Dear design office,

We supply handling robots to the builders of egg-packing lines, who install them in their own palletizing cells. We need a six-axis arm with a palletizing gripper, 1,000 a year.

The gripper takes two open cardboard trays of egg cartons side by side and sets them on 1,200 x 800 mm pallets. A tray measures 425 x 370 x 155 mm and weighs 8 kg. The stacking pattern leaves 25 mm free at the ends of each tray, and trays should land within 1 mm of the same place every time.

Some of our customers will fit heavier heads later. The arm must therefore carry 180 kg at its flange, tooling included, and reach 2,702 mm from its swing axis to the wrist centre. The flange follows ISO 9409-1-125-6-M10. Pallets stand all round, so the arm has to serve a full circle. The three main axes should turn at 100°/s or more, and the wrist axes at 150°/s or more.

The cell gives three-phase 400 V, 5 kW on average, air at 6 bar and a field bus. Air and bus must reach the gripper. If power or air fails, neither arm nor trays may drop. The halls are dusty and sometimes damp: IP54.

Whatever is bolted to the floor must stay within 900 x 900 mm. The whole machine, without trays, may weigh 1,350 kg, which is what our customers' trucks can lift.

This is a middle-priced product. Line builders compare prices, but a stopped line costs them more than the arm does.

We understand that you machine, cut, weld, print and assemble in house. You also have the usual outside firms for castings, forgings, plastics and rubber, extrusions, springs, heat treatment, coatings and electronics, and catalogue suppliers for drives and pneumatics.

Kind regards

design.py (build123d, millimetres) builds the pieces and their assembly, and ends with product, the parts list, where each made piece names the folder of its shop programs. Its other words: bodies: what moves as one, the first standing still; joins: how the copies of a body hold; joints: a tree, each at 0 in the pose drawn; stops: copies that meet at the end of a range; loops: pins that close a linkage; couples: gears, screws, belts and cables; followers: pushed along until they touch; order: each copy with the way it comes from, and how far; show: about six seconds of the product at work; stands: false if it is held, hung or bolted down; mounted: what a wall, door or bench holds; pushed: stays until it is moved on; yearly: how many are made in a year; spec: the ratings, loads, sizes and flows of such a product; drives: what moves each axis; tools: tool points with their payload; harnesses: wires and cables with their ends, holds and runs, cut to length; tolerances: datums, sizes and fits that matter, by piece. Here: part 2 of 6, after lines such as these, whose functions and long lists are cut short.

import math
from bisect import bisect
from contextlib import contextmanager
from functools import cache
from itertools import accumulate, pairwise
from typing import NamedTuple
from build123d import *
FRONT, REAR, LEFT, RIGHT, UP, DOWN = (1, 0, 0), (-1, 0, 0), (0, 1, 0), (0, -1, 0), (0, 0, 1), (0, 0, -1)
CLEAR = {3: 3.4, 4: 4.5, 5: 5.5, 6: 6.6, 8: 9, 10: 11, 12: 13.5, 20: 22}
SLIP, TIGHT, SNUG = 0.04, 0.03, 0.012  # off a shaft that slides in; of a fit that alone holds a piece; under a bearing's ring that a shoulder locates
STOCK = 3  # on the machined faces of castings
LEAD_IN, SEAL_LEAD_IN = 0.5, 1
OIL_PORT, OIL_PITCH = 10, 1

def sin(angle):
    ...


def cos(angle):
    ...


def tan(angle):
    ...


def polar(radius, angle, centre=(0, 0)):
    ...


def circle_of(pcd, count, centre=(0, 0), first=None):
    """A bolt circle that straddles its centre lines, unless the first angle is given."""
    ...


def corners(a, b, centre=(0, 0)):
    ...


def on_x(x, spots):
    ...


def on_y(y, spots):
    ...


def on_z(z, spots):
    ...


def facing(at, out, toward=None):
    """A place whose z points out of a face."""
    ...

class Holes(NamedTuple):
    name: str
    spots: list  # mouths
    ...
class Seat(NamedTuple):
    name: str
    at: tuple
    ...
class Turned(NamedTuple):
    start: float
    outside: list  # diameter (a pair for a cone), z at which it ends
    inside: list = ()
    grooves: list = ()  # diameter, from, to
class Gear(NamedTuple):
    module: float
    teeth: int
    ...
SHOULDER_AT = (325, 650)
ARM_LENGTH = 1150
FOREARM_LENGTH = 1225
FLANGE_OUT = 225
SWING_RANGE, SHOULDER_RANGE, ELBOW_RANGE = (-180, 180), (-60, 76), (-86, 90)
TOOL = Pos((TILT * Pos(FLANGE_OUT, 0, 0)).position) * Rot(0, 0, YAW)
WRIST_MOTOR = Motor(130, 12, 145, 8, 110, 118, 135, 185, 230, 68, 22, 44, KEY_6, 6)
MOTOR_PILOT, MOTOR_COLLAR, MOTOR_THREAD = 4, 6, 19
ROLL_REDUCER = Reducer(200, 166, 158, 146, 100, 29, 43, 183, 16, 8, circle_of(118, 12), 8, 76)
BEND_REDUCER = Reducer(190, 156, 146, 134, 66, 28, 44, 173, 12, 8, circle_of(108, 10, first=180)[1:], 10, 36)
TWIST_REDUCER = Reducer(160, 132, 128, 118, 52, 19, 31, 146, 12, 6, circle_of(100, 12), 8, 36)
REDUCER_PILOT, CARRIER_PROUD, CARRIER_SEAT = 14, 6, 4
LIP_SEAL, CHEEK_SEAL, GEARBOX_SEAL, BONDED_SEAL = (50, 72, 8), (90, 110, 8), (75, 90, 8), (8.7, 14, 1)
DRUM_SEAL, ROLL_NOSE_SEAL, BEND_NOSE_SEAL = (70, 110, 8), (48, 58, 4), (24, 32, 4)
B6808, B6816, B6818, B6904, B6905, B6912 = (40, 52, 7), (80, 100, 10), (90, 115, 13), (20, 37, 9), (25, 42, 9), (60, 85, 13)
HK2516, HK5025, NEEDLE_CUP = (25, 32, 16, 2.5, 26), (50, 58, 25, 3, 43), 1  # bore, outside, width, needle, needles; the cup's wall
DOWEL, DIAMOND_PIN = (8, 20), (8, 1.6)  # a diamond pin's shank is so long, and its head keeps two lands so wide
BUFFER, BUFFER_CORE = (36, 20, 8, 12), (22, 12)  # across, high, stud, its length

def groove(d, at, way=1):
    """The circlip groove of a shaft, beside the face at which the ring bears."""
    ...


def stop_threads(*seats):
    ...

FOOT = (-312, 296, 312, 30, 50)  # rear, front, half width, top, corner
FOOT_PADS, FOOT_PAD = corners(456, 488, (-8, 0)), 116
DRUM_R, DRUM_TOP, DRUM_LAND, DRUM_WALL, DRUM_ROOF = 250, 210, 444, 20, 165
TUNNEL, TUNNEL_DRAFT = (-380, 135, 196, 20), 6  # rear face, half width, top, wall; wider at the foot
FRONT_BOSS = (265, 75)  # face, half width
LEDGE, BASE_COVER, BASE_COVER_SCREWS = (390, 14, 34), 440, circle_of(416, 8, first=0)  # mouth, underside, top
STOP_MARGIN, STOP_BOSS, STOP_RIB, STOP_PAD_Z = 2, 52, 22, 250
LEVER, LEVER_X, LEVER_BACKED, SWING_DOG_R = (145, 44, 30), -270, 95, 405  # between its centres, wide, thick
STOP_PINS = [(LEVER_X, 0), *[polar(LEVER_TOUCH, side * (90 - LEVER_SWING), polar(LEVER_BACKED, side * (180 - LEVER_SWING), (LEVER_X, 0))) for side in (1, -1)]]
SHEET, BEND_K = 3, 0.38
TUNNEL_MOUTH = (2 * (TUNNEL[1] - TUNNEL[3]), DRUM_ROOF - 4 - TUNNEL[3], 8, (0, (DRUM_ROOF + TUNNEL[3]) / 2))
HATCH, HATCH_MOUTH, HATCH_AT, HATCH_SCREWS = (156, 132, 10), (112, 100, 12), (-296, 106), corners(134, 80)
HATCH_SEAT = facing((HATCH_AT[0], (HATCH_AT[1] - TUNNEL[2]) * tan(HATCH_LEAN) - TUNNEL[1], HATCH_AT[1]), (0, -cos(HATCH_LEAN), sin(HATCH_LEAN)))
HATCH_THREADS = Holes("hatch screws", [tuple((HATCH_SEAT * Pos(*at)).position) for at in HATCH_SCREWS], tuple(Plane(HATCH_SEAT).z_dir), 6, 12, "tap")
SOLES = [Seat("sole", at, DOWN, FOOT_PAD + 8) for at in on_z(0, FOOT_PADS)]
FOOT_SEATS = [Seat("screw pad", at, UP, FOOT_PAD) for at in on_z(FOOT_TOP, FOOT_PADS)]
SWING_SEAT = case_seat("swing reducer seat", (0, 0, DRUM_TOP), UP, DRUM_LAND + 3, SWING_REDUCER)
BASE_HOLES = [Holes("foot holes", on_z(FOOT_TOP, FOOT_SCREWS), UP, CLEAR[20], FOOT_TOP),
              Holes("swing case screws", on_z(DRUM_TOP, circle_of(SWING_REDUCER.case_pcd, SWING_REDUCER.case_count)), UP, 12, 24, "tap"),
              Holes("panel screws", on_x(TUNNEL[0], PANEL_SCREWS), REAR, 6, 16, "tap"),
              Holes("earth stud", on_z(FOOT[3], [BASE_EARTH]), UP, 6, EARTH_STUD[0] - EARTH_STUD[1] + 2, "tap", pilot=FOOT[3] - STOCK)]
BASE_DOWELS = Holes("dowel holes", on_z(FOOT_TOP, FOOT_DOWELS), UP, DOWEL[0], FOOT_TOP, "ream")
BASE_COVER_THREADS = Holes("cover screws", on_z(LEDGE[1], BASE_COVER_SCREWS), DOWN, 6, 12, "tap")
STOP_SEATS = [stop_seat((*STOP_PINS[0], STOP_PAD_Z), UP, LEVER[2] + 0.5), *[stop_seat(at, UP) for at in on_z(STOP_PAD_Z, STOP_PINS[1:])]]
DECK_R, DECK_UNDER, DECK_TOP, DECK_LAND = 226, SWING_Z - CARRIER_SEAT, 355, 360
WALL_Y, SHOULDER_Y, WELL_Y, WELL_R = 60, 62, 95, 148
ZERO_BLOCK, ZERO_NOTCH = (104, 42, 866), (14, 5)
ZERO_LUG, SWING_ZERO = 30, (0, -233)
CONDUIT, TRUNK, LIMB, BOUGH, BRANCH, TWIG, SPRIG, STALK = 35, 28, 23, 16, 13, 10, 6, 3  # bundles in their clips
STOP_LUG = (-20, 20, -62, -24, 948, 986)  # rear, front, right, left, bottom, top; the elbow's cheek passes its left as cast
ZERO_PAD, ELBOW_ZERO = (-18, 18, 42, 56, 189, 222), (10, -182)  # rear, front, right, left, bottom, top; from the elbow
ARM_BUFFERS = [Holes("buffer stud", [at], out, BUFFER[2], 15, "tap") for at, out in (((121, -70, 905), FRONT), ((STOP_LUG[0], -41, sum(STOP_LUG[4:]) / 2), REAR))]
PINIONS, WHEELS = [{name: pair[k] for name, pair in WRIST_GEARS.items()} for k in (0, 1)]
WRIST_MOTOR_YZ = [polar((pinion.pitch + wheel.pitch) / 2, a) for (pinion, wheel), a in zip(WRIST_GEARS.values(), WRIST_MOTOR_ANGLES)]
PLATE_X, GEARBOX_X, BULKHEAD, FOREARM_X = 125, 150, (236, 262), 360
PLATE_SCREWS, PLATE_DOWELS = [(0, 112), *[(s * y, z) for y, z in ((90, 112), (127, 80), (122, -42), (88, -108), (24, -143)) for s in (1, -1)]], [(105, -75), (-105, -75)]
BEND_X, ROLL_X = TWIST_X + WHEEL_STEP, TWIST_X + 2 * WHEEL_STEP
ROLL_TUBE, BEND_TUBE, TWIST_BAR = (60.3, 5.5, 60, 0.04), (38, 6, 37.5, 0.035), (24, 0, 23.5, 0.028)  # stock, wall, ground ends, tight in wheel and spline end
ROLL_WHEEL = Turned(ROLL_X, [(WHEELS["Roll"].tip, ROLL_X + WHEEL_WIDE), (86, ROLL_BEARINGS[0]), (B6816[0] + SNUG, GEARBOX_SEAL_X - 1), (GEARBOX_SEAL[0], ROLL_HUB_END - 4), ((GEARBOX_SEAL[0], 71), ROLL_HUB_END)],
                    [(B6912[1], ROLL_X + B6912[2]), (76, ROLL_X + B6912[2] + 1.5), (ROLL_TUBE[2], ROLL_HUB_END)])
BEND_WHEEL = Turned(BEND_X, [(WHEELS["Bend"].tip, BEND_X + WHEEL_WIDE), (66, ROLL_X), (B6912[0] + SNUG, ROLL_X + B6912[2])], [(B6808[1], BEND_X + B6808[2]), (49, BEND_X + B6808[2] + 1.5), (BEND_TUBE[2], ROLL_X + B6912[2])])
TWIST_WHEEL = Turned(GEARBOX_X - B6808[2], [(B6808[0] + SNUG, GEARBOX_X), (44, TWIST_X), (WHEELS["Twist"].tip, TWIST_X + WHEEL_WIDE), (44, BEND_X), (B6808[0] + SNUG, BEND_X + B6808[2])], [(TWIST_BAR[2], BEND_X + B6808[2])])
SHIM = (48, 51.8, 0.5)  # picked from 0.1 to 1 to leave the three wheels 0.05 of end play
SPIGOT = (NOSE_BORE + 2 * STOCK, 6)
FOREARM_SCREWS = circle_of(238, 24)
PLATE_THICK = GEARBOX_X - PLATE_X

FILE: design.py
PLATE_MOTOR_SEATS = [Seat("motor pilot", at, DOWN, 0, ((WRIST_MOTOR.pilot, MOTOR_PILOT + 1), (PINIONS["Twist"].tip + 12, PLATE_THICK + 1))) for at in on_z(PLATE_X, WRIST_MOTOR_YZ)]
PLATE_BEARING_SEAT = Seat("bearing seat", (0, 0, GEARBOX_X), UP, 0, ((B6808[1], B6808[2] + SHIM[2]), (SHIM[0], B6808[2] + 4)), bored=B6808[1])
PLATE_HOLES = [Holes("plate screws", on_z(PLATE_X, PLATE_SCREWS), DOWN, CLEAR[8], PLATE_THICK, sink=(14, 9)),
               Holes("dowels", on_z(PLATE_X, PLATE_DOWELS), DOWN, DOWEL[0], PLATE_THICK, "ream"),
               Holes("motor screws", on_z(PLATE_X, [p for at in WRIST_MOTOR_YZ for p in circle_of(WRIST_MOTOR.pcd, 4, at)]), DOWN, 8, 17, "tap")]
PLATE_PORTS = Holes("grease ports", on_z(PLATE_X, [(88, -42), (-88, -42)]), DOWN, OIL_PORT, 12, "port", pilot=PLATE_THICK)
ARM_FOLDED, ARM_RAISED = [Rot(0, limit + way * STOP_MARGIN, 0) * Pos(0, 0, -ARM_LENGTH) for way, limit in zip((-1, 1), ELBOW_RANGE)]  # where the lower arm's buffers meet anvil and dog
ANVIL_FACE = ARM_FOLDED * facing(ARM_BUFFERS[0].spots[0], REAR) * Pos(0, 0, -BUFFER[1])

# ---------------------------------------------------------------- forearm and wrist
ROLL_X_OUT = 1035  # the roll carrier's face
DRUM_X = (890, ROLL_X_OUT - ROLL_REDUCER.back)
FOREARM_R, FOREARM_FLANGE = 73, (130, 20, 106)  # flange: radius, thick, hub
DRUM_SEAL_X = 900
ROLL_SEAT = Seat("roll reducer seat", (0, 0, DRUM_X[1]), UP, 0, ((ROLL_REDUCER.body, REDUCER_PILOT + 1), (ROLL_REDUCER.tail + 1, ROLL_REDUCER.length - ROLL_REDUCER.back + 2)), ROLL_REDUCER.tail + 1 - 2 * STOCK, lead_in=SEAL_LEAD_IN)
DRUM_SEAL_SEAT = Seat("drum seal seat", (0, 0, DRUM_SEAL_X + 14), UP, 0, ((DRUM_SEAL[1], 14),), DRUM_SEAL[1] - 2 * STOCK, lead_in=SEAL_LEAD_IN)
DRUM_PORT = Holes("grease inlet", [(-ROLL_REDUCER.flange / 2, 0, 926)], REAR, OIL_PORT, 12, "port", pilot=25)  # behind the roll reducer; the neck has the outlets
FOREARM_MOUTH = SPIGOT[0] / 2 - 12
FOREARM_CORE = [(FOREARM_MOUTH, FOREARM_X + 2, 15), (50, 395, 30), (50, 450, 100), (61, 600, 100), (61, 800, 100), (DRUM_SEAL_SEAT.cored / 2, 880, 60), (DRUM_SEAL_SEAT.cored / 2, DRUM_SEAL_SEAT.at[2]),
                (ROLL_SEAT.cored / 2, DRUM_SEAL_SEAT.at[2], 6)]  # the wall doubles toward both steps, so that the metal as cast sees 53 MPa at the elbow's peak torque
FOREARM_RIB, FOREARM_BAND, DRUM_PAD = (30, 460, 96), (480, 545, FOREARM_R + 4), (925, 20, 64, 103)  # wide, end, top; from, to, radius; along, long, high, face
FOREARM_PADS = [(along, 44, 76, FOREARM_R + 5) for along in (520, 870)]  # along, long, wide, top
FOREARM_SADDLE, DRUM_SEAM = (665, 46, 108, 56), (930, 985, 4, 2)  # along, long, wide, top; from, to, wide, proud
HOLDER, HOLDER_SCREWS = (CONDUIT, 43, 30, 55, 12), [(29, 0), (-29, 0)]  # bore, ring, wide, centre height, foot
HOLDER_EYE = facing((0, 0, HOLDER[3]), LEFT)
SWIVEL_EYE = Pos(0, 0, HOLDER[3]) * Rot(0, 0, -22) * facing((0, 0, 0), LEFT)  # aims the conduit past the wrist's right
FOREARM_HOLES = [Holes("flange holes", on_z(FOREARM_X, FOREARM_SCREWS), DOWN, CLEAR[8], FOREARM_FLANGE[1]),
                 Holes("roll case screws", on_z(DRUM_X[1], circle_of(ROLL_REDUCER.case_pcd, ROLL_REDUCER.case_count)), UP, 8, 25, "tap"),
                 Holes("holder screws", [(x, top, along) for along, _, _, top in FOREARM_PADS for x, _ in HOLDER_SCREWS], LEFT, 6, 12, "tap")]
NECK_END, NECK_PORT_AT = FOREARM_LENGTH - ROLL_X_OUT, 135
NECK = [(50, 30), (50, 70, 40), (62, 108, 60), (62, 150, 15), (78, 174, 6), (78, NECK_END)]  # radius, distance behind the wrist centre
KNUCKLE_R, KNUCKLE_Y, KNUCKLE_BORE, KNUCKLE_FLOOR, KNUCKLE_GAP = 68, 60, 84, 42, 3
SCOOP = [(radius + KNUCKLE_GAP, behind - 1, *corner) for radius, behind, *corner in NECK]  # in the tilting body: at full bend it leaves the knuckle's gap all round the neck
TRUNNION_Y, SEAL_RIM = 54, 132  # the knuckle's left face; the cheek's rim round its shaft seal
# There is no gear grinder: teeth are finish-cut with 0.1 x module of backlash, of which the quench takes 0.06 mm at most, and tumbled smooth; the mitres are straight and shimmed once hard
SMALL_BEVEL, LARGE_BEVEL, TRANSFER = Gear(2.5, 18, 0.08), Gear(2.5, 30, 0.08), Gear(1.5, 35, 0.075)
SPLINE, BEND_SPLINE, ROLL_SPLINE, HOB_RUN_OUT = Gear(1, 16, 0.03), Gear(1, 43, 0.06), Gear(1, 66, 0.08), 11  # involute splines, in hubs that are bored to the pitch circle
MESH_SHIM = 0.5  # picked from 0.2 to 0.8 for 0.1 of backlash in each mitre pair
BEVEL_SHIM = (SPLINE.tip + 0.1, 25, MESH_SHIM)
SMALL_FACE, LARGE_FACE = (15, 25), (28, 41)  # from the cone's apex to the front and the back of the teeth
BEVEL_BORE, SPLINED_TO = 19, 38  # a small mitre's pilot bore; its spline ends so far from the apex
INNER_BEARINGS, OUTER_BEARINGS = (32, 71), (48, 48 + B6912[2])
INNER_CLIP, OUTER_CLIP = INNER_BEARINGS[1] + B6905[2], OUTER_BEARINGS[1] + B6912[2]
HUB_END, BEND_HUB_END = INNER_CLIP + 4, 120
LAY_X, IDLER_X = 2 * TRANSFER.pitch, TRANSFER.pitch
CASE_R, CASE_LONG, CASE_ROOM, CASE_Y = 72, 95, 58.5, 104  # the gear case on the left cheek
CHEEK_IN = KNUCKLE_Y + KNUCKLE_GAP
RIGHT_CHEEK_Y = -KNUCKLE_Y - BEND_REDUCER.front
TILT_POCKET, TILT_FLOOR = (42, 72, 12, (120, 0)), 38
TWIST_X_OUT = 207
TWIST_SEAT_X = TWIST_X_OUT - TWIST_REDUCER.back
CARTRIDGE, CARTRIDGE_SCREWS, LAY_Y = 54, circle_of(72, 4), 68
CARTRIDGE_SINK = (11, 6.5)
TRANSFER_Y = (HUB_END + 1, HUB_END + 15)
IDLER_Y, THRUST_WASHER, END_PLAY = (TRANSFER_Y[0] - 0.5, TRANSFER_Y[0] + HK2516[2]), (25.1, 42, 1), 0.1
LID = (8, 18, 57, 7)  # rim, crown, crown radius, its facet
LID_SCREWS = [*(polar(65.5, a) for a in (90, 150, 210, 270)), *(polar(65.5, a, (CASE_LONG, 0)) for a in (-90, -30, 30, 90))]
LID_DOWELS, LID_DOWEL = [(CASE_LONG / 2, 65.5), (CASE_LONG / 2, -65.5)], (5, 16)


def bevel_cone(gear, face):
    """The blank of a mitre gear: its tip cone, then its rim."""
    rise = gear.module * cos(45)
    heel_r, heel_z = gear.pitch / 2 + rise, gear.pitch / 2 - rise
    return [((2 * face[0] * heel_r / heel_z, 2 * heel_r), heel_z), (2 * heel_r, face[1])]


def cartridge(flange, at):
    return Turned(INNER_BEARINGS[0], [(CARTRIDGE - SLIP, at + MESH_SHIM), ((round(flange) - 2, flange), at + 3), (flange, INNER_CLIP)], [(B6905[1] - SNUG, INNER_BEARINGS[0] + B6905[2]), (36, INNER_BEARINGS[1]), (B6905[1] - SNUG, INNER_CLIP)])


TWIST_BEVEL = Turned(SMALL_FACE[0], [*bevel_cone(SMALL_BEVEL, SMALL_FACE), (30, INNER_BEARINGS[0]), (B6905[0] + SNUG, HUB_END)], [(SPLINE.pitch, SPLINED_TO), (BEVEL_BORE, HUB_END)], [groove(25, INNER_CLIP)])
TWIST_HUB = TWIST_X_OUT - TWIST_REDUCER.length - LAY_X - 3
TWIST_INPUT_BEVEL = Turned(SMALL_FACE[0], [*bevel_cone(SMALL_BEVEL, SMALL_FACE), (30, TWIST_HUB - MESH_SHIM)], [(SPLINE.pitch, TWIST_HUB - MESH_SHIM)])
BEND_BEVEL = Turned(LARGE_FACE[0], [*bevel_cone(LARGE_BEVEL, LARGE_FACE), (66, OUTER_BEARINGS[0]), (B6912[0] + SNUG, OUTER_CLIP + 1), (B6912[0] - SLIP, BEND_HUB_END)],
                    [(B6905[1] - SNUG, INNER_BEARINGS[0] + B6905[2]), (36, INNER_BEARINGS[1]), (B6905[1] - SNUG, HUB_END), (BEND_SPLINE.pitch, BEND_HUB_END - 4), ((BEND_SPLINE.pitch, 55), BEND_HUB_END)], [groove(60, OUTER_CLIP)])
BEND_HUB = KNUCKLE_Y - CARRIER_SEAT - 1
BEND_INPUT_BEVEL = Turned(LARGE_FACE[0], [*bevel_cone(LARGE_BEVEL, LARGE_FACE), (34, BEND_HUB - MESH_SHIM)], [(SPLINE.pitch, BEND_HUB - MESH_SHIM)])
NECK_SLEEVE = Turned(OUTER_CLIP, [(B6912[1] - 0.2, NECK_END - CARRIER_SEAT)], [(77, NECK_END - CARRIER_SEAT)], [(81, NECK_PORT_AT - 6, NECK_PORT_AT + 6)])  # faced to suit, so that it just nips the bearings
SLEEVE_HOLES = [Holes("grease way", [(0, out[1] * B6912[1] / 2, NECK_PORT_AT)], out, 8, 5) for out in (LEFT, RIGHT)]  # from the groove to the roll reducer
TRUNNION, LAY_CARTRIDGE = cartridge(B6818[0] + TIGHT, TRUNNION_Y), cartridge(88, LAY_Y)
TRUNNION_HOLES, LAY_HOLES = [Holes("flange screws", on_z(INNER_CLIP, CARTRIDGE_SCREWS), UP, CLEAR[6], INNER_CLIP - at, sink=CARTRIDGE_SINK) for at in (TRUNNION_Y, LAY_Y)]
SPLINE_RELIEF = (SPLINED_TO + 1, SPLINED_TO + 1 + HOB_RUN_OUT)
TRANSFER_SHAFT = Turned(SMALL_FACE[0] + 1, [(SPLINE.tip, SPLINE_RELIEF[1]), (BEVEL_BORE - SLIP / 2, HUB_END), (24, TRANSFER_Y[0]), (TRANSFER.tip, TRANSFER_Y[1])], (), [(SPLINE.relief, *SPLINE_RELIEF)])
TRANSFER_THREAD = Holes("end screw", [(0, 0, TRANSFER_SHAFT.start)], DOWN, 6, 16, "tap")
IDLER, IDLER_CLIP = Turned(IDLER_Y[0], [(TRANSFER.tip, IDLER_Y[1])], [(HK2516[1] - TIGHT, IDLER_Y[1])]), IDLER_Y[0] - END_PLAY - THRUST_WASHER[2]
IDLER_SEAT = Seat("idler pin seat", (IDLER_X, 0, 0), DOWN, 0, ((HK2516[0], 5),), bored=HK2516[0])
IDLER_PIN = Turned(INNER_CLIP + 0.7, [(HK2516[0], IDLER_Y[1] + END_PLAY), (44, CASE_Y), (HK2516[0] - SLIP / 2, CASE_Y + 4.5)], (), [groove(25, IDLER_CLIP, -1)])
IDLER_THREAD, IDLER_SCREW = Holes("pin screw", [(0, 0, IDLER_PIN.outside[-1][1])], UP, 8, 16, "tap"), Holes("pin screw", [(IDLER_X, 0, LID[1])], UP, CLEAR[8], LID[1], sink=(15, 7))
BEND_END_WALL, BEND_TAIL = (77, 81), 20  # the bend reducer's case ends in a wall behind the carrier's screws, and bears the input shaft's tail
# The bend reducer's twelve case screws clamp through the cap, so it is of steel: they keep their preload, and hold 3,700 N m by friction
CAP_IN = BEND_END_WALL[1] - BEND_REDUCER.back + 1
BEND_CAP = Turned(0, [(BEND_REDUCER.flange, 8), (157, CAP_IN - 3), ((157, 145), CAP_IN + 5)], [(BEND_REDUCER.tail + SLIP, CAP_IN)])
CAP_HOLES = Holes("case screws", on_z(0, circle_of(BEND_REDUCER.case_pcd, BEND_REDUCER.case_count)), DOWN, CLEAR[8], BEND_CAP.outside[0][1])
# The conduit crosses roll and bend, and ends in a long clamp beside the flange, on a plate under four of the cap's screws
CLAMP_PLATE_Y, CLAMP_PLATE_SCREWS = -KNUCKLE_Y - BEND_REDUCER.back - CAP_HOLES.depth, [CAP_HOLES.spots[k][:2] for k in range(-1, 3)]
CLAMP_PLATE = [(6, -36), (6, 98, 10), (50, 98, 30), (120, 54, 30), (252, 32, 10), (256, -4, 10), (140, -36, 30)]
GREASE_WINDOW = (20, 44, 8, TILT_POCKET[3])  # over the twist bevels' plugs
END_CLAMP_AT, END_CLAMP_EYE, END_CLAMP_SCREWS = Pos(201, 7) * Rot(0, 0, 10), facing((0, -40, 38), RIGHT), [(42, 0), (-42, 0)]
END_CLAMP = Turned(-75, [(46, -62), (58, -44), (50, -18), (70, 18), (56, 58), (62, 92), ((62, 50), 100)], [(CONDUIT, 62), (50, 92)])  # diameter, and the place at which each step ends
CLAMP_OUTLET, OUTLET_STUB = END_CLAMP_EYE * facing((0, 0, 80), (sin(25), -cos(25), 0), UP), (22, 40)  # hose and cable leave toward the tool's axis: across, long
BEND_INPUT_END = Holes("shaft end", [(0, 0, KNUCKLE_Y - LARGE_FACE[0] - 1)], UP, 6, 16, "tap")
TWIST_INPUT_END = Holes("shaft end", [(0, 0, LAY_X + SMALL_FACE[0] + 1 - TWIST_X_OUT)], DOWN, 6, 16, "tap")
TOOL_PCD, TOOL_PILOT, TOOL_RIM, TOOL_DOWEL = 125, 80, 160, (10, 20)  # ISO 9409-1-125-6-M10
TOOL_SCREWS = circle_of(TOOL_PCD, 6)
FLANGE_THICK = FLANGE_OUT - TWIST_X_OUT
TOOL_FLANGE = Turned(0, [(TOOL_RIM, FLANGE_THICK + CARRIER_SEAT)], [(TOOL_PILOT, 8), (50, FLANGE_THICK), (TWIST_REDUCER.carrier, FLANGE_THICK + CARRIER_SEAT)])
FLANGE_HOLES = [Holes("carrier screws", on_z(0, TWIST_REDUCER.spots), DOWN, CLEAR[8], FLANGE_THICK, sink=(14, 9)),
                Holes("tool threads", on_z(0, TOOL_SCREWS), DOWN, 10, 13, "tap", pilot=15.3),
                Holes("tool dowel", [(TOOL_PCD / 2 * cos(180), 0, 0)], DOWN, TOOL_DOWEL[0], TOOL_DOWEL[1] / 2, "ream")]
SOCKET_DEEP, KEY_FROM_END = 32, 15


def spline_end(stock, spline, start, land, nose, long, run_out=HOB_RUN_OUT, pilot=0, bore=0, seal=None, spigot=0):
    """Pressed on a long shaft, or by a spigot into it. Its pointed teeth find the hub by themselves, a cone leads its land (diameter, end) into the seal round it, and its nose holds the seal for the next shaft."""
    relief = nose - long - run_out
    outside = [(spigot + stock[3], start + SOCKET_DEEP)] * bool(spigot) + [land, ((land[0], pilot or spline.tip), land[1] + 4)] + [(pilot, relief)] * bool(pilot)
    inside = [] if spigot else [(stock[2], start + SOCKET_DEEP + 1), (bore, nose - seal[2]), (seal[1], nose)]
    return Turned(start, [*outside, (spline.tip, nose - 5), ((spline.tip, spline.tip - 5), nose)], inside, [(spline.relief, relief, nose - long)])


# Three seals shut the neck's grease room at its rear: forearm to roll shaft, roll to bend, bend to twist. All three splines lie inside it
ROLL_NOSE, BEND_NOSE = ROLL_X_OUT - 40, FOREARM_LENGTH - BEND_HUB_END + 27
ROLL_END = spline_end(ROLL_TUBE, ROLL_SPLINE, DRUM_SEAL_X - 34, (DRUM_SEAL[0], DRUM_SEAL_X + 14), ROLL_NOSE, 32, run_out=43, bore=51, seal=ROLL_NOSE_SEAL)
BEND_END = spline_end(BEND_TUBE, BEND_SPLINE, ROLL_NOSE - 40, (ROLL_NOSE_SEAL[0], ROLL_NOSE + 5), BEND_NOSE, 30, bore=26, seal=BEND_NOSE_SEAL)
TWIST_SOCKET, CROSS_PIN = Seat("socket", (0, 0, BEND_NOSE - 20), UP, 0, ((16, SOCKET_DEEP + 2),)), (5, 24)
CROSS_HOLE = Holes("cross pin", [(TWIST_BAR[0] / 2, 0, TWIST_SOCKET.at[2] - 18)], FRONT, CROSS_PIN[0], TWIST_BAR[0], "ream")
TWIST_END = spline_end(TWIST_BAR, SPLINE, TWIST_SOCKET.at[2] - SOCKET_DEEP, (BEND_NOSE_SEAL[0], BEND_NOSE + 3), FOREARM_LENGTH - TRANSFER_SHAFT.start, SPLINE_RELIEF[0] - TRANSFER_SHAFT.start,
                       pilot=BEVEL_BORE - 2 * SLIP, spigot=TWIST_SOCKET.steps[0][0])
ROLL_SHAFT, BEND_SHAFT, TWIST_SHAFT = [(rear, wheel.outside[-1][1], end.start, end.start + SOCKET_DEEP)  # rear end, its seat's end, front seat's start, front end
                                       for rear, wheel, end in ((ROLL_X + 22, ROLL_WHEEL, ROLL_END), (BEND_X + 9, BEND_WHEEL, BEND_END), (GEARBOX_X - 6, TWIST_WHEEL, TWIST_END))]
BEND_SPLINED = (HUB_END + 4, BEND_HUB_END)

NECK_BORE = Seat("bevel bearing seat", (-NECK_END, 0, 0), REAR, 164, ((B6912[1], NECK_END - OUTER_BEARINGS[0]), (80, NECK_END - LARGE_FACE[0])), 74)  # bored on past the bend bevel's teeth
KNUCKLE_RIGHT = Seat("bend carrier seat", (0, -KNUCKLE_Y, 0), RIGHT, 2 * KNUCKLE_R + 4, ((KNUCKLE_BORE + 4, CARRIER_SEAT + 1),), KNUCKLE_BORE)
KNUCKLE_LEFT = Seat("trunnion seat", (0, TRUNNION_Y, 0), LEFT, 2 * KNUCKLE_R + 4, ((CARTRIDGE, TRUNNION_Y - KNUCKLE_FLOOR + 1),), CARTRIDGE - 2 * STOCK, CARTRIDGE)
NECK_PORTS = [Holes("grease port", [(-NECK_PORT_AT, out[1] * (KNUCKLE_Y + STOCK), 0)], out, OIL_PORT, 12, "port", pilot=22) for out in (LEFT, RIGHT)]
KNUCKLE_PORTS = [Holes("grease port", [(0, 0, out[2] * KNUCKLE_R)], out, OIL_PORT, 12, "port", pilot=KNUCKLE_R - KNUCKLE_BORE / 2 + 1) for out in (UP, DOWN)]
NECK_HOLES = [Holes("roll carrier screws", on_x(-NECK_END, ROLL_REDUCER.spots), REAR, 8, 23, "tap"),
              Holes("bend carrier screws", on_y(-KNUCKLE_Y, BEND_REDUCER.spots), RIGHT, 10, 17, "tap"),
              Holes("trunnion screws", on_y(TRUNNION_Y, CARTRIDGE_SCREWS), LEFT, 6, TRUNNION_Y - KNUCKLE_FLOOR, "tap")]
BEND_SEAT = Seat("bend reducer seat", (0, RIGHT_CHEEK_Y, 0), RIGHT, BEND_REDUCER.flange + 4, ((BEND_REDUCER.body, -RIGHT_CHEEK_Y - CHEEK_IN + 0.5),), BEND_REDUCER.body - 2 * STOCK, lead_in=SEAL_LEAD_IN)
CHEEK_SEAT = Seat("cheek bearing seat", (0, INNER_CLIP, 0), LEFT, 0, ((B6818[1], B6818[2]), (CHEEK_SEAL[1], INNER_CLIP - TRUNNION_Y - KNUCKLE_GAP + 0.5)), CHEEK_SEAL[1] - 2 * STOCK)
LAY_SEAT = Seat("cartridge seat", (LAY_X, INNER_CLIP, 0), LEFT, 0, ((89, INNER_CLIP - LAY_Y), (CARTRIDGE, INNER_CLIP - INNER_BEARINGS[0] + 1), (50, INNER_CLIP - 18), (46, INNER_CLIP - 5)), 40, CARTRIDGE)  # steps in round the bevel, under the scoops
TWIST_SEAT = Seat("twist reducer seat", (TWIST_SEAT_X, 0, 0), FRONT, TWIST_REDUCER.flange + 4, ((TWIST_REDUCER.body, TWIST_REDUCER.length - TWIST_REDUCER.back + 1), (CARTRIDGE + 2, TWIST_SEAT_X - LAY_X - 3)),
                  TWIST_REDUCER.body - 2 * STOCK, lead_in=SEAL_LEAD_IN)
KEEPER, KEEPER_THREADS = (5.3, 15, 1), Holes("keeper screws", on_y(INNER_CLIP, [polar(63, a) for a in (40, -40)]), LEFT, 5, 10.5, "tap")  # hold the cheek bearing
BEVEL_PORTS = Holes("grease ports", on_y(-TILT_FLOOR, [(TILT_POCKET[3][0], z) for z in (12, -12)]), RIGHT, OIL_PORT, 10, "port", pilot=16)
LID_THREADS = Holes("lid screws", on_y(CASE_Y, LID_SCREWS), LEFT, 5, 11, "tap")
TILT_HOLES = [Holes("bend case screws", on_y(RIGHT_CHEEK_Y, circle_of(BEND_REDUCER.case_pcd, BEND_REDUCER.case_count)), RIGHT, 8, 21, "tap", pilot=26),
              LID_THREADS, Holes("lid dowels", on_y(CASE_Y, LID_DOWELS), LEFT, LID_DOWEL[0], LID_DOWEL[1] / 2, "ream"),
              Holes("cartridge screws", on_y(LAY_Y, [(LAY_X + x, z) for x, z in CARTRIDGE_SCREWS]), LEFT, 6, 13, "tap"),
              Holes("twist case screws", on_x(TWIST_SEAT_X, circle_of(TWIST_REDUCER.case_pcd, TWIST_REDUCER.case_count)), FRONT, 6, 15, "tap")]
LID_HOLES = [Holes("lid screws", on_z(0, LID_SCREWS), DOWN, CLEAR[5], LID[0]), Holes("dowels", on_z(0, LID_DOWELS), DOWN, LID_DOWEL[0], LID[0], "ream")]
LID_PORTS = Holes("grease ports", on_z(LID[1], [(-40, 0), (CASE_LONG + 40, 0)]), UP, OIL_PORT, 10, "port", pilot=LID[1])

# ---------------------------------------------------------------- home positions
# Each axis has two reamed holes that take a pin or a two-pin gauge only at its zero; the encoders are set there
NECK_PAD, SHOULDER_ZERO = (-178, 81, 0), ZERO_BLOCK[2] - 16


def zero_hole(at, out, d=5, depth=8):
    return Holes("zero hole", [at], out, d, depth, "ream")


ZERO_HOLES = {"Base": [zero_hole((*SWING_ZERO, DRUM_TOP - 4), UP, 8, 12)],
              "Turret": [zero_hole((*SWING_ZERO, DECK_TOP - 16), UP, 8, 44), zero_hole((SHOULDER_AT[0], WALL_Y + ZERO_BLOCK[1], SHOULDER_ZERO), LEFT, 8, 45)],
              "Lower arm": [zero_hole((0, ZERO_PAD[3], SHOULDER_ZERO - SHOULDER_AT[1]), LEFT, 8, 12), zero_hole((ELBOW_ZERO[0], STOP_LUG[3], ARM_LENGTH + ELBOW_ZERO[1]), LEFT, 8, 12)],
              "Elbow housing": [zero_hole((ELBOW_ZERO[0], 10, ELBOW_ZERO[1]), LEFT, 8, 33)],
              "Forearm": [zero_hole((DRUM_PAD[3], 0, DRUM_PAD[0]), FRONT)],
              "Wrist neck": [zero_hole(NECK_PAD, LEFT), zero_hole((0, 40, KNUCKLE_R), UP)],
              "Tilting body": [zero_hole((0, 75, CASE_R), UP), zero_hole((TWIST_SEAT_X - 10, 0, TWIST_REDUCER.flange / 2), UP)],
              "Tool flange": [zero_hole((-TOOL_RIM / 2, 0, 14), REAR)]}

# ---------------------------------------------------------------- gripper
TRAY, TRAY_Y, TRAY_TOP, TRAY_WALL, TRAY_NOTCH = (425, 370, 155), 187, -230, 4, (180, 150, 65)  # the notch in each end: wide at the rim, at its floor, deep
SPACER_LONG = 110
SPACER = Turned(-SPACER_LONG, [(150, 0), (TOOL_PILOT - SLIP, 5)], [(102, -8), (66, 5)])  # hollow for lightness
DECK = (440, 490, 10, 12)
DECK_Z = -SPACER_LONG - DECK[2]
PROFILE, PROFILE_SLOT = 45, (10, 4, 20, 12.5, 12)  # mouth, lip, width, depth, floor
RAIL_X, RAIL_LONG, BEAM_Y, BEAM_LONG, END_CAP = 120, 745, (-350, 0, 350), 425, 6
BEAM_Z = DECK_Z - 1.5 * PROFILE
FOAM = (BEAM_LONG - 15, PROFILE, BEAM_Z - PROFILE / 2 - TRAY_TOP)  # lies on the rims, and keeps the trays level
DECK_SCREWS = [(s * RAIL_X, y) for s in (1, -1) for y in (-220, -100, 100, 220)]
# Each jaw cranks in above the rim to a thin blade, whose rubber pad clamps the tray's end with 245 N: at a friction of 0.6 a pair holds 290 N, and a tray weighs 80.
# Below the rim a jaw stands 5 beyond the tray when shut and 20 when open, so it draws out of the joints between the trays of a layer
JAW_OPEN, JAW_SPARE = 15, 10  # the cylinder's stroke to each side of the tray's end: the spare takes up 2 of each blade's spring, and a tray 6 short
CYLINDER, CYLINDER_X, PUSH_PLATE = (86, 93, 42), 215, (10, 91, 38)  # guided air cylinder: the jaw's 48 N m puts 440 N on each of four bushings rated 860
PISTON = (25, 10, 20, 33, (-52, -40))  # bore, rod, guide rods and their offset, the piston with the jaw shut
SWITCH, SWITCH_SLOT = (4, 40), facing((-CYLINDER[0], 10.5, CYLINDER[2] / 2 - 2.5), REAR)  # in the cylinder's C-slot; it reports shut and open
CYLINDER_SCREWS, CYLINDER_PORTS = corners(64, 36, (-CYLINDER[0] / 2, 0)), [Pos(x, 0, CYLINDER[2] / 2) for x in (-58, -27)]
# One jaw of each pair is the tray's datum. It has no spare stroke, and a larger piston holds it on its end against the other jaw and the tray's inertia
DATUM_PISTON, PORT_BOSS = (32, 12, *PISTON[2:4], (PISTON[4][0] - JAW_SPARE, PISTON[4][1])), (14, 3)  # the boss: across, high
DATUM_PORTS = [port * Pos(0, 0, PORT_BOSS[1]) for port in CYLINDER_PORTS]
CYLINDER_Z = -SPACER_LONG + CYLINDER[2] / 2
JAW_X = CYLINDER_X + JAW_SPARE + 1 + PUSH_PLATE[0]
JAW_WIDE, JAW_THICK, JAW_TOP, JAW_KNEE, JAW_FOOT = 356, 4, -56, -203, TRAY_TOP - TRAY[2] + 7
JAW_PAD, PAD_THICK, PAD_SQUEEZE, PAD_Z = (350, 90, 5), 1, 0.2, TRAY_TOP - 55
BLADE_X = TRAY[0] / 2 + PAD_THICK - PAD_SQUEEZE
JAW_SCREWS = corners(70, 24)
JAW_THREADS = Holes("jaw screws", on_x(JAW_X - CYLINDER_X, JAW_SCREWS), FRONT, 6, PUSH_PLATE[0], "tap")

JAWS = [TOOL * Pos(0, y, 0) * Rot(0, 0, turn) for y in (-TRAY_Y, TRAY_Y) for turn in (0, 180)]
VALVE_BOX, VALVE_AT, SUPPLY_Z = (130, 70, 166), (28, BEAM_Y[0] + 12, BEAM_Z + PROFILE / 2), 64
VALVE_PORTS = [facing((x, VALVE_BOX[1] / 2, z), LEFT) for z in (138, 116) for x in (22, 52, -22, -52)]
VALVE_INLET, VALVE_SOCKET = facing((-VALVE_BOX[0] / 2, -12, SUPPLY_Z), REAR), facing((VALVE_BOX[0] / 2, 10, 140), FRONT)
VALVE_INPUTS, INPUT_SOCKET = [facing((x, VALVE_BOX[1] / 2, 72), LEFT) for x in range(-50, 51, 20)], (8, 8)  # M8
VALVE_LID, VALVE_LID_SCREWS, PRESSURE_SWITCH, SILENCER = 12, corners(110, 116, (0, VALVE_BOX[2] / 2)), (48, 30, 52, 24), (16, 18, (10, -15))  # the lid's depth; long, wide, high, under the top; across, high, place
VALVE_SEAM = -14  # between the valves and the bus node
VALVE_SCREWS = [(VALVE_AT[0] + x, BEAM_Y[0]) for x in (-40, 40)]
REGULATOR, REGULATOR_AT = (56, 40, 78), (-182, BEAM_Y[0], VALVE_AT[2])
REGULATOR_SCREWS = [(REGULATOR_AT[0] + x, BEAM_Y[0]) for x in (-15, 15)]
REGULATOR_PORTS = [Pos(-17, 0, REGULATOR[2]), facing((REGULATOR[0] / 2, 0, SUPPLY_Z), FRONT)]
VALVE_THREADS, REGULATOR_THREADS = [Holes("foot screws", [(x - at[0], y - at[1], 0) for x, y in spots], DOWN, 5, 15, "tap") for at, spots in ((VALVE_AT, VALVE_SCREWS), (REGULATOR_AT, REGULATOR_SCREWS))]
# Hose and cable come from the conduit's end clamp in a loose coil round the spacer, which winds up or opens by a turn as the tool twists
COIL_R, COIL_Z, COIL_FROM, COIL_TURNS, DECK_CLIPS = 118, (-48, -92), -20, 3, [(95, -55), (78, -232)]
PAIR_CLIPS = [Pos(side * x, y) * Rot(0, 0, 90 + side * turn) for side in (1, -1) for x, y, turn in ((179, -91, 45), (187, 70, -90))]  # keep the far jaws' hoses down on the deck, under the coil
PHOTOCELL, PHOTOCELL_SCREWS, LENS = (20, 32, 12), [(4, 12), (4, -12)], (8, 2)
PHOTOCELLS, SENSOR_CLIPS = [Pos(45, -140) * Rot(0, 0, -90), Pos(-15, 160) * Rot(0, 0, 180)], [(-76, -110), (-76, 95), (40, 208)]
PHOTOCELL_THREADS = Holes("photocell screws", [tuple((place * Pos(*at)).position) for place in PHOTOCELLS for at in PHOTOCELL_SCREWS], UP, 3, DECK[2], "tap")
HOSE_CLIPS, HOSE_EYE = [facing((x, BEAM_Y[0] - PROFILE / 2, BEAM_Z), RIGHT) for x in (0, -100)], facing((0, 0, 8), FRONT)
SPACER_HOLES = [Holes("tool screws", on_z(0, TOOL_SCREWS), UP, CLEAR[10], SPACER_LONG),
                Holes("tool dowel", [(-TOOL_PCD / 2, 0, 0)], UP, TOOL_DOWEL[0], TOOL_DOWEL[1] / 2 + 1, "ream"),
                Holes("deck dowels", on_z(-SPACER_LONG, circle_of(TOOL_PCD, 2, first=0)), DOWN, DOWEL[0], DOWEL[1] / 2, "ream")]
DECK_HOLES = [Holes("tool screws", on_z(0, TOOL_SCREWS), UP, CLEAR[10], DECK[2]), Holes("rail screws", on_z(0, [*DECK_SCREWS, (RAIL_X, 0), (-RAIL_X, 0)]), UP, CLEAR[8], DECK[2]),
              Holes("dowels", on_z(0, circle_of(TOOL_PCD, 2, first=0)), UP, DOWEL[0], DECK[2], "ream"),
              Holes("cylinder screws", on_z(0, [(s * (CYLINDER_X + x), t * TRAY_Y + y) for x, y in CYLINDER_SCREWS for s in (1, -1) for t in (1, -1)]), UP, 5, DECK[2], "tap"),
              Holes("clip screws", on_z(0, DECK_CLIPS + SENSOR_CLIPS) + [tuple(place.position) for place in PAIR_CLIPS], UP, 6, DECK[2], "tap"),
              Holes("sight holes", [tuple(place.position) for place in PHOTOCELLS], UP, LENS[0] + 4, DECK[2]), PHOTOCELL_THREADS]
CORE, CORE_HOLE = PROFILE - 2 * PROFILE_SLOT[3], 6.8
RAIL_HOLES = [Holes("deck screws", [(y, 0, CORE / 2) for x, y in DECK_SCREWS if x > 0], UP, 8, CORE, "tap"), Holes("beam screws", [(y, 0, CORE / 2) for y in BEAM_Y], UP, CLEAR[8], CORE)]
BEAM_HOLES = [Holes("rail screws", [(s * RAIL_X, 0, CORE / 2) for s in (1, -1)], UP, 8, CORE, "tap"),
              Holes("valve screws", [(x, 0, CORE / 2) for x, _ in VALVE_SCREWS + REGULATOR_SCREWS], UP, CLEAR[5], CORE)]


# ---------------------------------------------------------------- features


def outline(points):
    """A polygon; a third number rounds that corner."""
    with BuildSketch() as sketch:
        with BuildLine():
            Polyline(*[p[:2] for p in points], close=True)
        make_face()
        for p in points:
            if len(p) > 2:
                fillet(sketch.vertices().sort_by_distance((*p[:2], 0))[0], p[2])
    return sketch.sketch


def slab(w, h, corner=0, at=(0, 0)):
    with BuildSketch() as sketch:
        with Locations(at):
            if corner == min(w, h) / 2:
                SlotOverall(w, h)
            elif corner:
                RectangleRounded(w, h, corner)
            else:
                Rectangle(w, h)
    return sketch.sketch


def hexagon(flats):
    with BuildSketch() as sketch:
        RegularPolygon(flats / 2, 6, major_radius=False)
    return sketch.sketch


def spun(points, on=Location(), mode=Mode.ADD):
    """Revolves a half section (radius, z) about the z of a place."""
    revolve(on * Plane.XZ.location * outline(points), Axis(on), mode=mode)


def disc(d, z0, z1, on=Location(), mode=Mode.ADD, spots=((0, 0),)):
    with Locations(*[on * Pos(x, y, (z0 + z1) / 2) for x, y in spots]):
        Cylinder(d / 2, abs(z1 - z0), mode=mode)


def boss(d, deep, on, draft=3, edge=0, mode=Mode.ADD):
    """A drafted round boss whose top lies at a place."""
    spun([(0, 0), (d / 2, 0, edge) if edge else (d / 2, 0), (d / 2 + abs(deep) * tan(draft), -deep), (0, -deep)], on, mode)


def prism(sketch, z0, z1, on=Location(), mode=Mode.ADD, taper=0):
    extrude(on * Pos(0, 0, z0) * sketch, abs(z1 - z0), dir=Plane(on).z_dir * math.copysign(1, z1 - z0), taper=taper, mode=mode)


def block(x0, x1, y0, y1, z0, z1, edge):
    """A box with all its edges rounded."""
    with BuildPart() as box:
        with Locations(((x0 + x1) / 2, (y0 + y1) / 2, (z0 + z1) / 2)):
            Box(x1 - x0, y1 - y0, z1 - z0)
        fillet(box.edges(), edge)
    return box.part


SIDE = facing((0, 0, 0), RIGHT)  # sketches in (x, z); its z is -Y


def raw(seat):
    """The face of a seat as it is cast."""
    return facing(seat.at, seat.out) * Pos(0, 0, STOCK)


def machine(*seats):
    """Faces and bores seats, with a lead-in on the first bore."""
    for seat in seats:
        on = facing(seat.at, seat.out)
        if seat.face:
            disc(seat.face, 0, STOCK + 1, on, Mode.SUBTRACT)
        if seat.steps:
            r = seat.steps[0][0] / 2
            points, top = [(0, 0), (r + seat.lead_in, 0)], -seat.lead_in
            for d, depth in seat.steps:
                points, top = [*points, (d / 2, top), (d / 2, -depth)], -depth
            spun([*points, (0, top)], on, Mode.SUBTRACT)


def drill(*patterns):
    for holes in patterns:
        steps = [holes.sink] * bool(holes.sink) + [(holes.d, holes.depth)] + ([holes.drilled] if holes.kind in ("tap", "port") else [])
        points, top = [(0, 0)], 0
        for d, depth in steps:
            points, top = [*points, (d / 2, top), (d / 2, -depth)], -depth
        cutter = revolve(Plane.XZ * outline([*points, (0, top)]), Axis.Z, mode=Mode.PRIVATE)
        with Locations(*[facing(at, holes.out) for at in holes.spots]):
            add(cutter, mode=Mode.SUBTRACT)


def contour(start, steps, way):
    """The (radius, z) corners of a row of diameters, with a lead-in on each exposed edge; way is 1 outside, -1 inside."""
    points, z = [], start
    radii = [[v / 2 for v in (d if isinstance(d, tuple) else (d, d))] for d, _ in steps]
    for k, ((r0, r1), (_, end)) in enumerate(zip(radii, steps)):
        room = r0 == r1 > 5 and end - z > 2 * LEAD_IN
        first = room and (k == 0 or way * (r0 - radii[k - 1][1]) > 1.5 * LEAD_IN)
        last = room and (k == len(steps) - 1 or way * (r1 - radii[k + 1][0]) > 1.5 * LEAD_IN)
        points += [(r0 - way * LEAD_IN, z), (r0, z + LEAD_IN)] if first else [(r0, z)]
        points += [(r1, end - LEAD_IN), (r1 - way * LEAD_IN, end)] if last else [(r1, end)]
        z = end
    return [p for k, p in enumerate(points) if k == 0 or p != points[k - 1]]


def bore_of(part):
    """The inner contour of a turned piece; a blind bore ends on the axis."""
    end = part.outside[-1][1]
    if not part.inside:
        return [(0, part.start), (0, end)]
    points, (d, floor) = contour(part.start, part.inside, -1), part.inside[-1]
    return points if floor == end else [*points[:-2], (d / 2, floor), (0, floor), (0, end)]


def turn(part):
    spun(contour(part.start, part.outside, 1) + bore_of(part)[::-1])
    for d, z0, z1 in part.grooves:
        spun([(d / 2, z0), (d, z0), (d, z1), (d / 2, z1)], mode=Mode.SUBTRACT)


def keyway(key, bore, z0, z1):
    prism(slab(bore / 2 + key.in_hub, key.width, at=((bore / 2 + key.in_hub) / 2, 0)), z0, z1, mode=Mode.SUBTRACT)


def key_place(key, shaft, z):
    return facing((shaft / 2 - key.in_shaft, 0, z), FRONT, UP)


def keyseat(key, shaft, z, mode=Mode.SUBTRACT):
    prism(slab(key.length, key.width, key.width / 2), 0, key.height, key_place(key, shaft, z), mode)


def half_gap(gear, radius):
    """Half the angle of an involute tooth gap."""
    pressure = math.acos(min(gear.pitch / 2 * cos(20) / radius, 1))
    return 90 / gear.teeth + math.degrees(gear.backlash / gear.pitch + math.tan(pressure) - pressure - tan(20)) + 20


def flank(gear):
    """One side of a tooth gap from root to tip: radius, degrees from the gap's middle."""
    pitch, module = gear.pitch / 2, gear.module
    root, form = pitch - 1.25 * module, max(pitch * cos(20), pitch - 0.85 * module)
    return [(root, math.degrees(0.2 * module / root)), (root + 0.14 * module, 0.8 * half_gap(gear, form)), *[(r, half_gap(gear, r)) for r in (form, pitch, pitch + 1.05 * module)]]


def bevel_flank(gear):
    """The same for a mitre gear, as (x, y) in the plane 1 mm from its apex."""
    virtual = gear.teeth / cos(45)
    rises = [((r - gear.module * virtual / 2) * cos(45), a / cos(45)) for r, a in flank(gear._replace(teeth=virtual))]
    return [polar((gear.pitch / 2 + h) / (gear.pitch / 2 - h), a) for h, a in rises]


def tooth_gap(side):
    other = [(x, -y) for x, y in side]
    with BuildSketch() as gap:
        with BuildLine():
            for points in (side, other):
                ThreePointArc(*points[:3])
                ThreePointArc(*points[2:])
            Line(side[0], other[0])
            Polyline(side[-1], (side[-1][0] + side[-1][1], 0), other[-1])
        make_face()
    return gap.sketch


def cut_teeth(gear, z0, z1):
    gap = extrude(Pos(0, 0, z0) * tooth_gap([polar(r, a) for r, a in flank(gear)]), z1 - z0, dir=UP, mode=Mode.PRIVATE)
    with PolarLocations(0, gear.teeth):
        add(gap, mode=Mode.SUBTRACT)


def spline_bore(spline):
    """The corners of the broach for a splined hub."""
    side = [(r, half_gap(spline._replace(backlash=0), r)) for r in (spline.pitch / 2 + rise * spline.module for rise in (-0.2, 0.4, 1.15))]
    tooth = [(r, -a) for r, a in side[::-1]] + side
    return [polar(r, 360 * k / spline.teeth + a) for k in range(spline.teeth) for r, a in tooth]


def cut_bevel(gear, face):
    gap = loft([Pos(0, 0, z) * tooth_gap([(x * z, y * z) for x, y in bevel_flank(gear)]) for z in (face[0] - 0.5, face[1] + 0.5)], ruled=True, mode=Mode.PRIVATE)
    with PolarLocations(0, gear.teeth):
        add(gap, mode=Mode.SUBTRACT)


def allowance(angle, thick=SHEET):
    """Flat length of a bend; the inner radius is one thickness."""
    return math.radians(abs(angle)) * thick * (1 + BEND_K)


def setback(angle, thick=SHEET):
    """From the inner corner of a bend to the middle of its allowance, in the flat."""
    return allowance(angle, thick) / 2 - thick * tan(abs(angle) / 2)


def fold(blank, bends, thick=SHEET):
    """Bends a blank along lines x = constant: (x, angle), upward if the angle is positive."""
    place, start, far = Location(), -1000, 1000

    def strip(x0, x1):
        with BuildSketch() as part:
            add(blank)
            add(slab(x1 - x0, 2 * far, at=((x0 + x1) / 2, 0)), mode=Mode.INTERSECT)
        return part.sketch

    for x, angle in bends:
        begin, end, centre = x - allowance(angle, thick) / 2, x + allowance(angle, thick) / 2, 2 * thick if angle > 0 else -thick
        prism(strip(start, begin), 0, thick, place)
        span = strip(begin, end).bounding_box()
        hinge = place * Pos(begin, 0, centre)
        revolve(place * facing((begin, span.center().Y, thick / 2), FRONT) * slab(span.size.Y, thick), Axis(hinge * Rot(math.copysign(90, angle), 0, 0)), abs(angle))
        place, start = hinge * Rot(0, -angle, 0) * Pos(-end, 0, -centre), end
    prism(strip(start, far), 0, thick, place)


# ---------------------------------------------------------------- sculpted bodies


def oval(x, y0, y1, z0, z1, n, mid, slope):
    """A full oval across X, widest at height mid; both halves lean in from there by the draft."""
    y, half, edges = (y0 + y1) / 2, (y1 - y0) / 2, []
    for high, power in zip((z1 - mid, z0 - mid), n):
        lean = min(slope * abs(high), 0.6 * half)
        turns = [k * math.pi / 400 for k in range(401)]
        rise = [abs(math.sin(t)) ** (2 / power) if 0 < k < 400 else 0 for k, t in enumerate(turns)]
        fine = [Vector(x, y + (half - lean * r) * math.copysign(abs(math.cos(t)) ** (2 / power), math.cos(t)), mid + high * r) for t, r in zip(turns, rise)]
        run = [0, *accumulate((b - a).length for a, b in zip(fine, fine[1:]))]
        spots = [(bisect(run, s := run[-1] * k / 12) - 1, s) for k in range(1, 12)]
        points = [fine[0], *(fine[i] + (fine[i + 1] - fine[i]) * ((s - run[i]) / (run[i + 1] - run[i])) for i, s in spots), fine[-1]]
        ways = [Vector(0, -lean, way * high).normalized() * (run[-1] / 12) for way in (1, -1)]
        edges.append(Edge.make_spline(points, ways, parameters=list(range(13)), scale=False))
    return Wire(edges)


def barrel_end(row, depth, bowl=False):
    """Rows that close a link in a half round about its joint; a bowl is domed on its underside."""
    x, y0, y1, z0, z1, n, mid = row
    rows = []
    for f in (0.12, 0.2, 0.3, 0.4, 0.5, 0.6, 0.7, 0.8, 0.87, 0.93, 0.97, 0.99, 1):
        fz = 1 - (1 - f) ** 4 * 1.3
        rows.append((x + depth * (1 - math.sqrt(1 - f * f)), y0 * f, y1 * f, mid + (z0 - mid) * (f if bowl else fz), mid + (z1 - mid) * fz, n, mid))
    return rows


def even(rows, count):
    """Rows at even steps, on curves through the given ones that never overshoot them."""
    flat = [(*r[:5], *r[5], r[6]) for r in rows]
    steps = [math.hypot(b[0] - a[0], max(abs(v - u) for u, v in zip(a[1:5], b[1:5]))) for a, b in zip(flat, flat[1:])]
    rates = [[(v - u) / h for u, v in zip(a, b)] for a, b, h in zip(flat, flat[1:], steps)]
    slopes = [rates[0], *([2 * p * q / (p + q) if p * q > 0 else 0 for p, q in zip(a, b)] for a, b in zip(rates, rates[1:])), rates[-1]]
    out = []
    for i in range(count):
        s, k = i * sum(steps) / (count - 1), 0
        while k < len(steps) - 1 and s > steps[k]:
            s, k = s - steps[k], k + 1
        t, h = s / steps[k], steps[k]
        r = [(1 + 2 * t) * (1 - t) ** 2 * a + t * (1 - t) ** 2 * h * p + t * t * (3 - 2 * t) * b + t * t * (t - 1) * h * q for a, b, p, q in zip(flat[k], flat[k + 1], slopes[k], slopes[k + 1])]
        out.append((*r[:5], (r[5], r[6]), r[7]))
    return out


def body(rows, at, start=0, end=0, count=40, draft=2):
    """A smooth solid through rows (x, y0, y1, z0, z1, fullness, parting); start and end are the radii of a bowl and a barrel that close it."""
    rows = even((barrel_end(rows[0], start, bowl=True) if start else rows[:1]) + rows[1:-1] + (barrel_end(rows[-1], -end)[::-1] if end else rows[-1:]), count)
    near = [(rows[max(k - 1, 0)], rows[min(k + 1, count - 1)]) for k in range(count)]
    steep = [min(math.hypot(1, max(abs(b[1] - a[1]), abs(b[2] - a[2])) / (b[0] - a[0])), 4) for a, b in near]
    steep = [steep[0] if start else 1, *steep[1:-1], steep[-1] if end else 1]  # open ends have the plain draft, so that two bodies meet in one section
    return Solid.make_loft([at * oval(*r, tan(draft) * s) for r, s in zip(rows, steep)])


def pillow(pairs, foot, crown, slope):
    """A cheek that swells along +Y from its outline at y = foot to a flat crown at y = crown - slope * x; pairs: (x, z) on the outline, (x, z) on the crown."""
    steps = [math.dist(a[0], b[0]) + math.dist(a[1], b[1]) for a, b in zip(pairs, pairs[1:] + pairs[:1])]
    knots, half, wires = [0, *accumulate(steps)], len(pairs) // 2, []
    for angle in (0, 12, 24, 36, 48, 60, 72, 84):
        inward, up = (1 - cos(angle)) / (1 - cos(84)), sin(angle) / sin(84)
        inward = 0.85 * inward + 0.15 * up
        spots = [(a[0] + (b[0] - a[0]) * inward, a[1] + (b[1] - a[1]) * inward) for a, b in pairs]
        rim = [Vector(x, foot + (crown - slope * x - foot) * up, z) for x, z in spots]
        ways = [(rim[k + 1] - rim[k - 1]) / (steps[k] + steps[k - 1]) for k in (0, half)]
        wires.append(Wire([Edge.make_spline(rim[:half + 1], ways, parameters=knots[:half + 1], scale=False),
                           Edge.make_spline([*rim[half:], rim[0]], ways[::-1], parameters=knots[half:], scale=False)]))
    return Solid.make_loft(wires)


# ---------------------------------------------------------------- castings: the skin with its stock, the cored room, the machined piece


@cache
def base_skin():
    rear, front, half, top, corner = FOOT
    with BuildPart() as skin:
        prism(slab(front - rear, 2 * half, corner, ((front + rear) / 2, 0)), STOCK, top, taper=3)
        fillet(skin.edges().group_by(Axis.Z)[-1], 5)
        spun([(0, top - 2), (DRUM_R + 18, top - 2), (DRUM_R + 3, top + 10, 20), (DRUM_R - 3, DRUM_TOP - 4, 8), (DRUM_LAND / 2, DRUM_TOP - 4), (DRUM_LAND / 2 - 1, DRUM_TOP + STOCK), (0, DRUM_TOP + STOCK)])
        section_ = outline([(TUNNEL[1] + TUNNEL_DRAFT, STOCK), (TUNNEL[1], TUNNEL[2], 12), (-TUNNEL[1], TUNNEL[2], 12), (-TUNNEL[1] - TUNNEL_DRAFT, STOCK)])
        prism(section_, TUNNEL[0], -DRUM_R / 2, facing((0, 0, 0), FRONT))
        prism(slab(80, 2 * FRONT_BOSS[1], 8, (FRONT_BOSS[0] - 40, 0)), DRUM_TOP - 6, top - 2, taper=-1.5)
        for seat in STOP_SEATS:
            boss(STOP_BOSS, STOP_PAD_Z + STOCK + 1 - TUNNEL[2], raw(seat), 1.5)
        x, y = STOP_PINS[1]
        for rib in (slab(STOP_RIB, 2 * y, at=(x, 0)), slab(LEVER_X - x, STOP_RIB, at=((LEVER_X + x) / 2, 0))):
            prism(rib, STOP_PAD_Z - 4, TUNNEL[2] - 1, taper=-1.5)
        for seat in SOLES:
            boss(FOOT_PAD, 2 * STOCK + 1, raw(seat), 10)
        for seat in FOOT_SEATS:
            boss(FOOT_PAD - 22, 2 * STOCK + 1, raw(seat), 10)
    return skin.part


@cache
def base_room():
    inner, neck = DRUM_R - DRUM_WALL, SWING_SEAT.cored / 2
    with BuildPart() as room:
        spun([(0, -30), (inner - 3, -30), (inner, STOCK), (inner - 1, LEDGE[1]), (LEDGE[0] / 2, LEDGE[1]), (LEDGE[0] / 2, LEDGE[2], 3), (inner - 1, LEDGE[2], 10),
              (inner - 3, DRUM_ROOF, 25), (neck, DRUM_ROOF, 5), (neck, DRUM_TOP + STOCK), (neck - 3, DRUM_TOP + 35), (0, DRUM_TOP + 35)])
        prism(slab(*TUNNEL_MOUTH), TUNNEL[0] - 1, -DRUM_R / 2, facing((0, 0, 0), FRONT))
        prism(slab(*HATCH_MOUTH), 1, -2 * TUNNEL[3], HATCH_SEAT)
    return room.part


def make_base():
    with BuildPart() as base:
        add(base_skin())
        add(base_room(), mode=Mode.SUBTRACT)
        machine(*SOLES, *FOOT_SEATS, SWING_SEAT, *STOP_SEATS)
        drill(*BASE_HOLES, BASE_DOWELS, BASE_COVER_THREADS, HATCH_THREADS, stop_threads(*STOP_SEATS), *ZERO_HOLES["Base"])
    return base.part
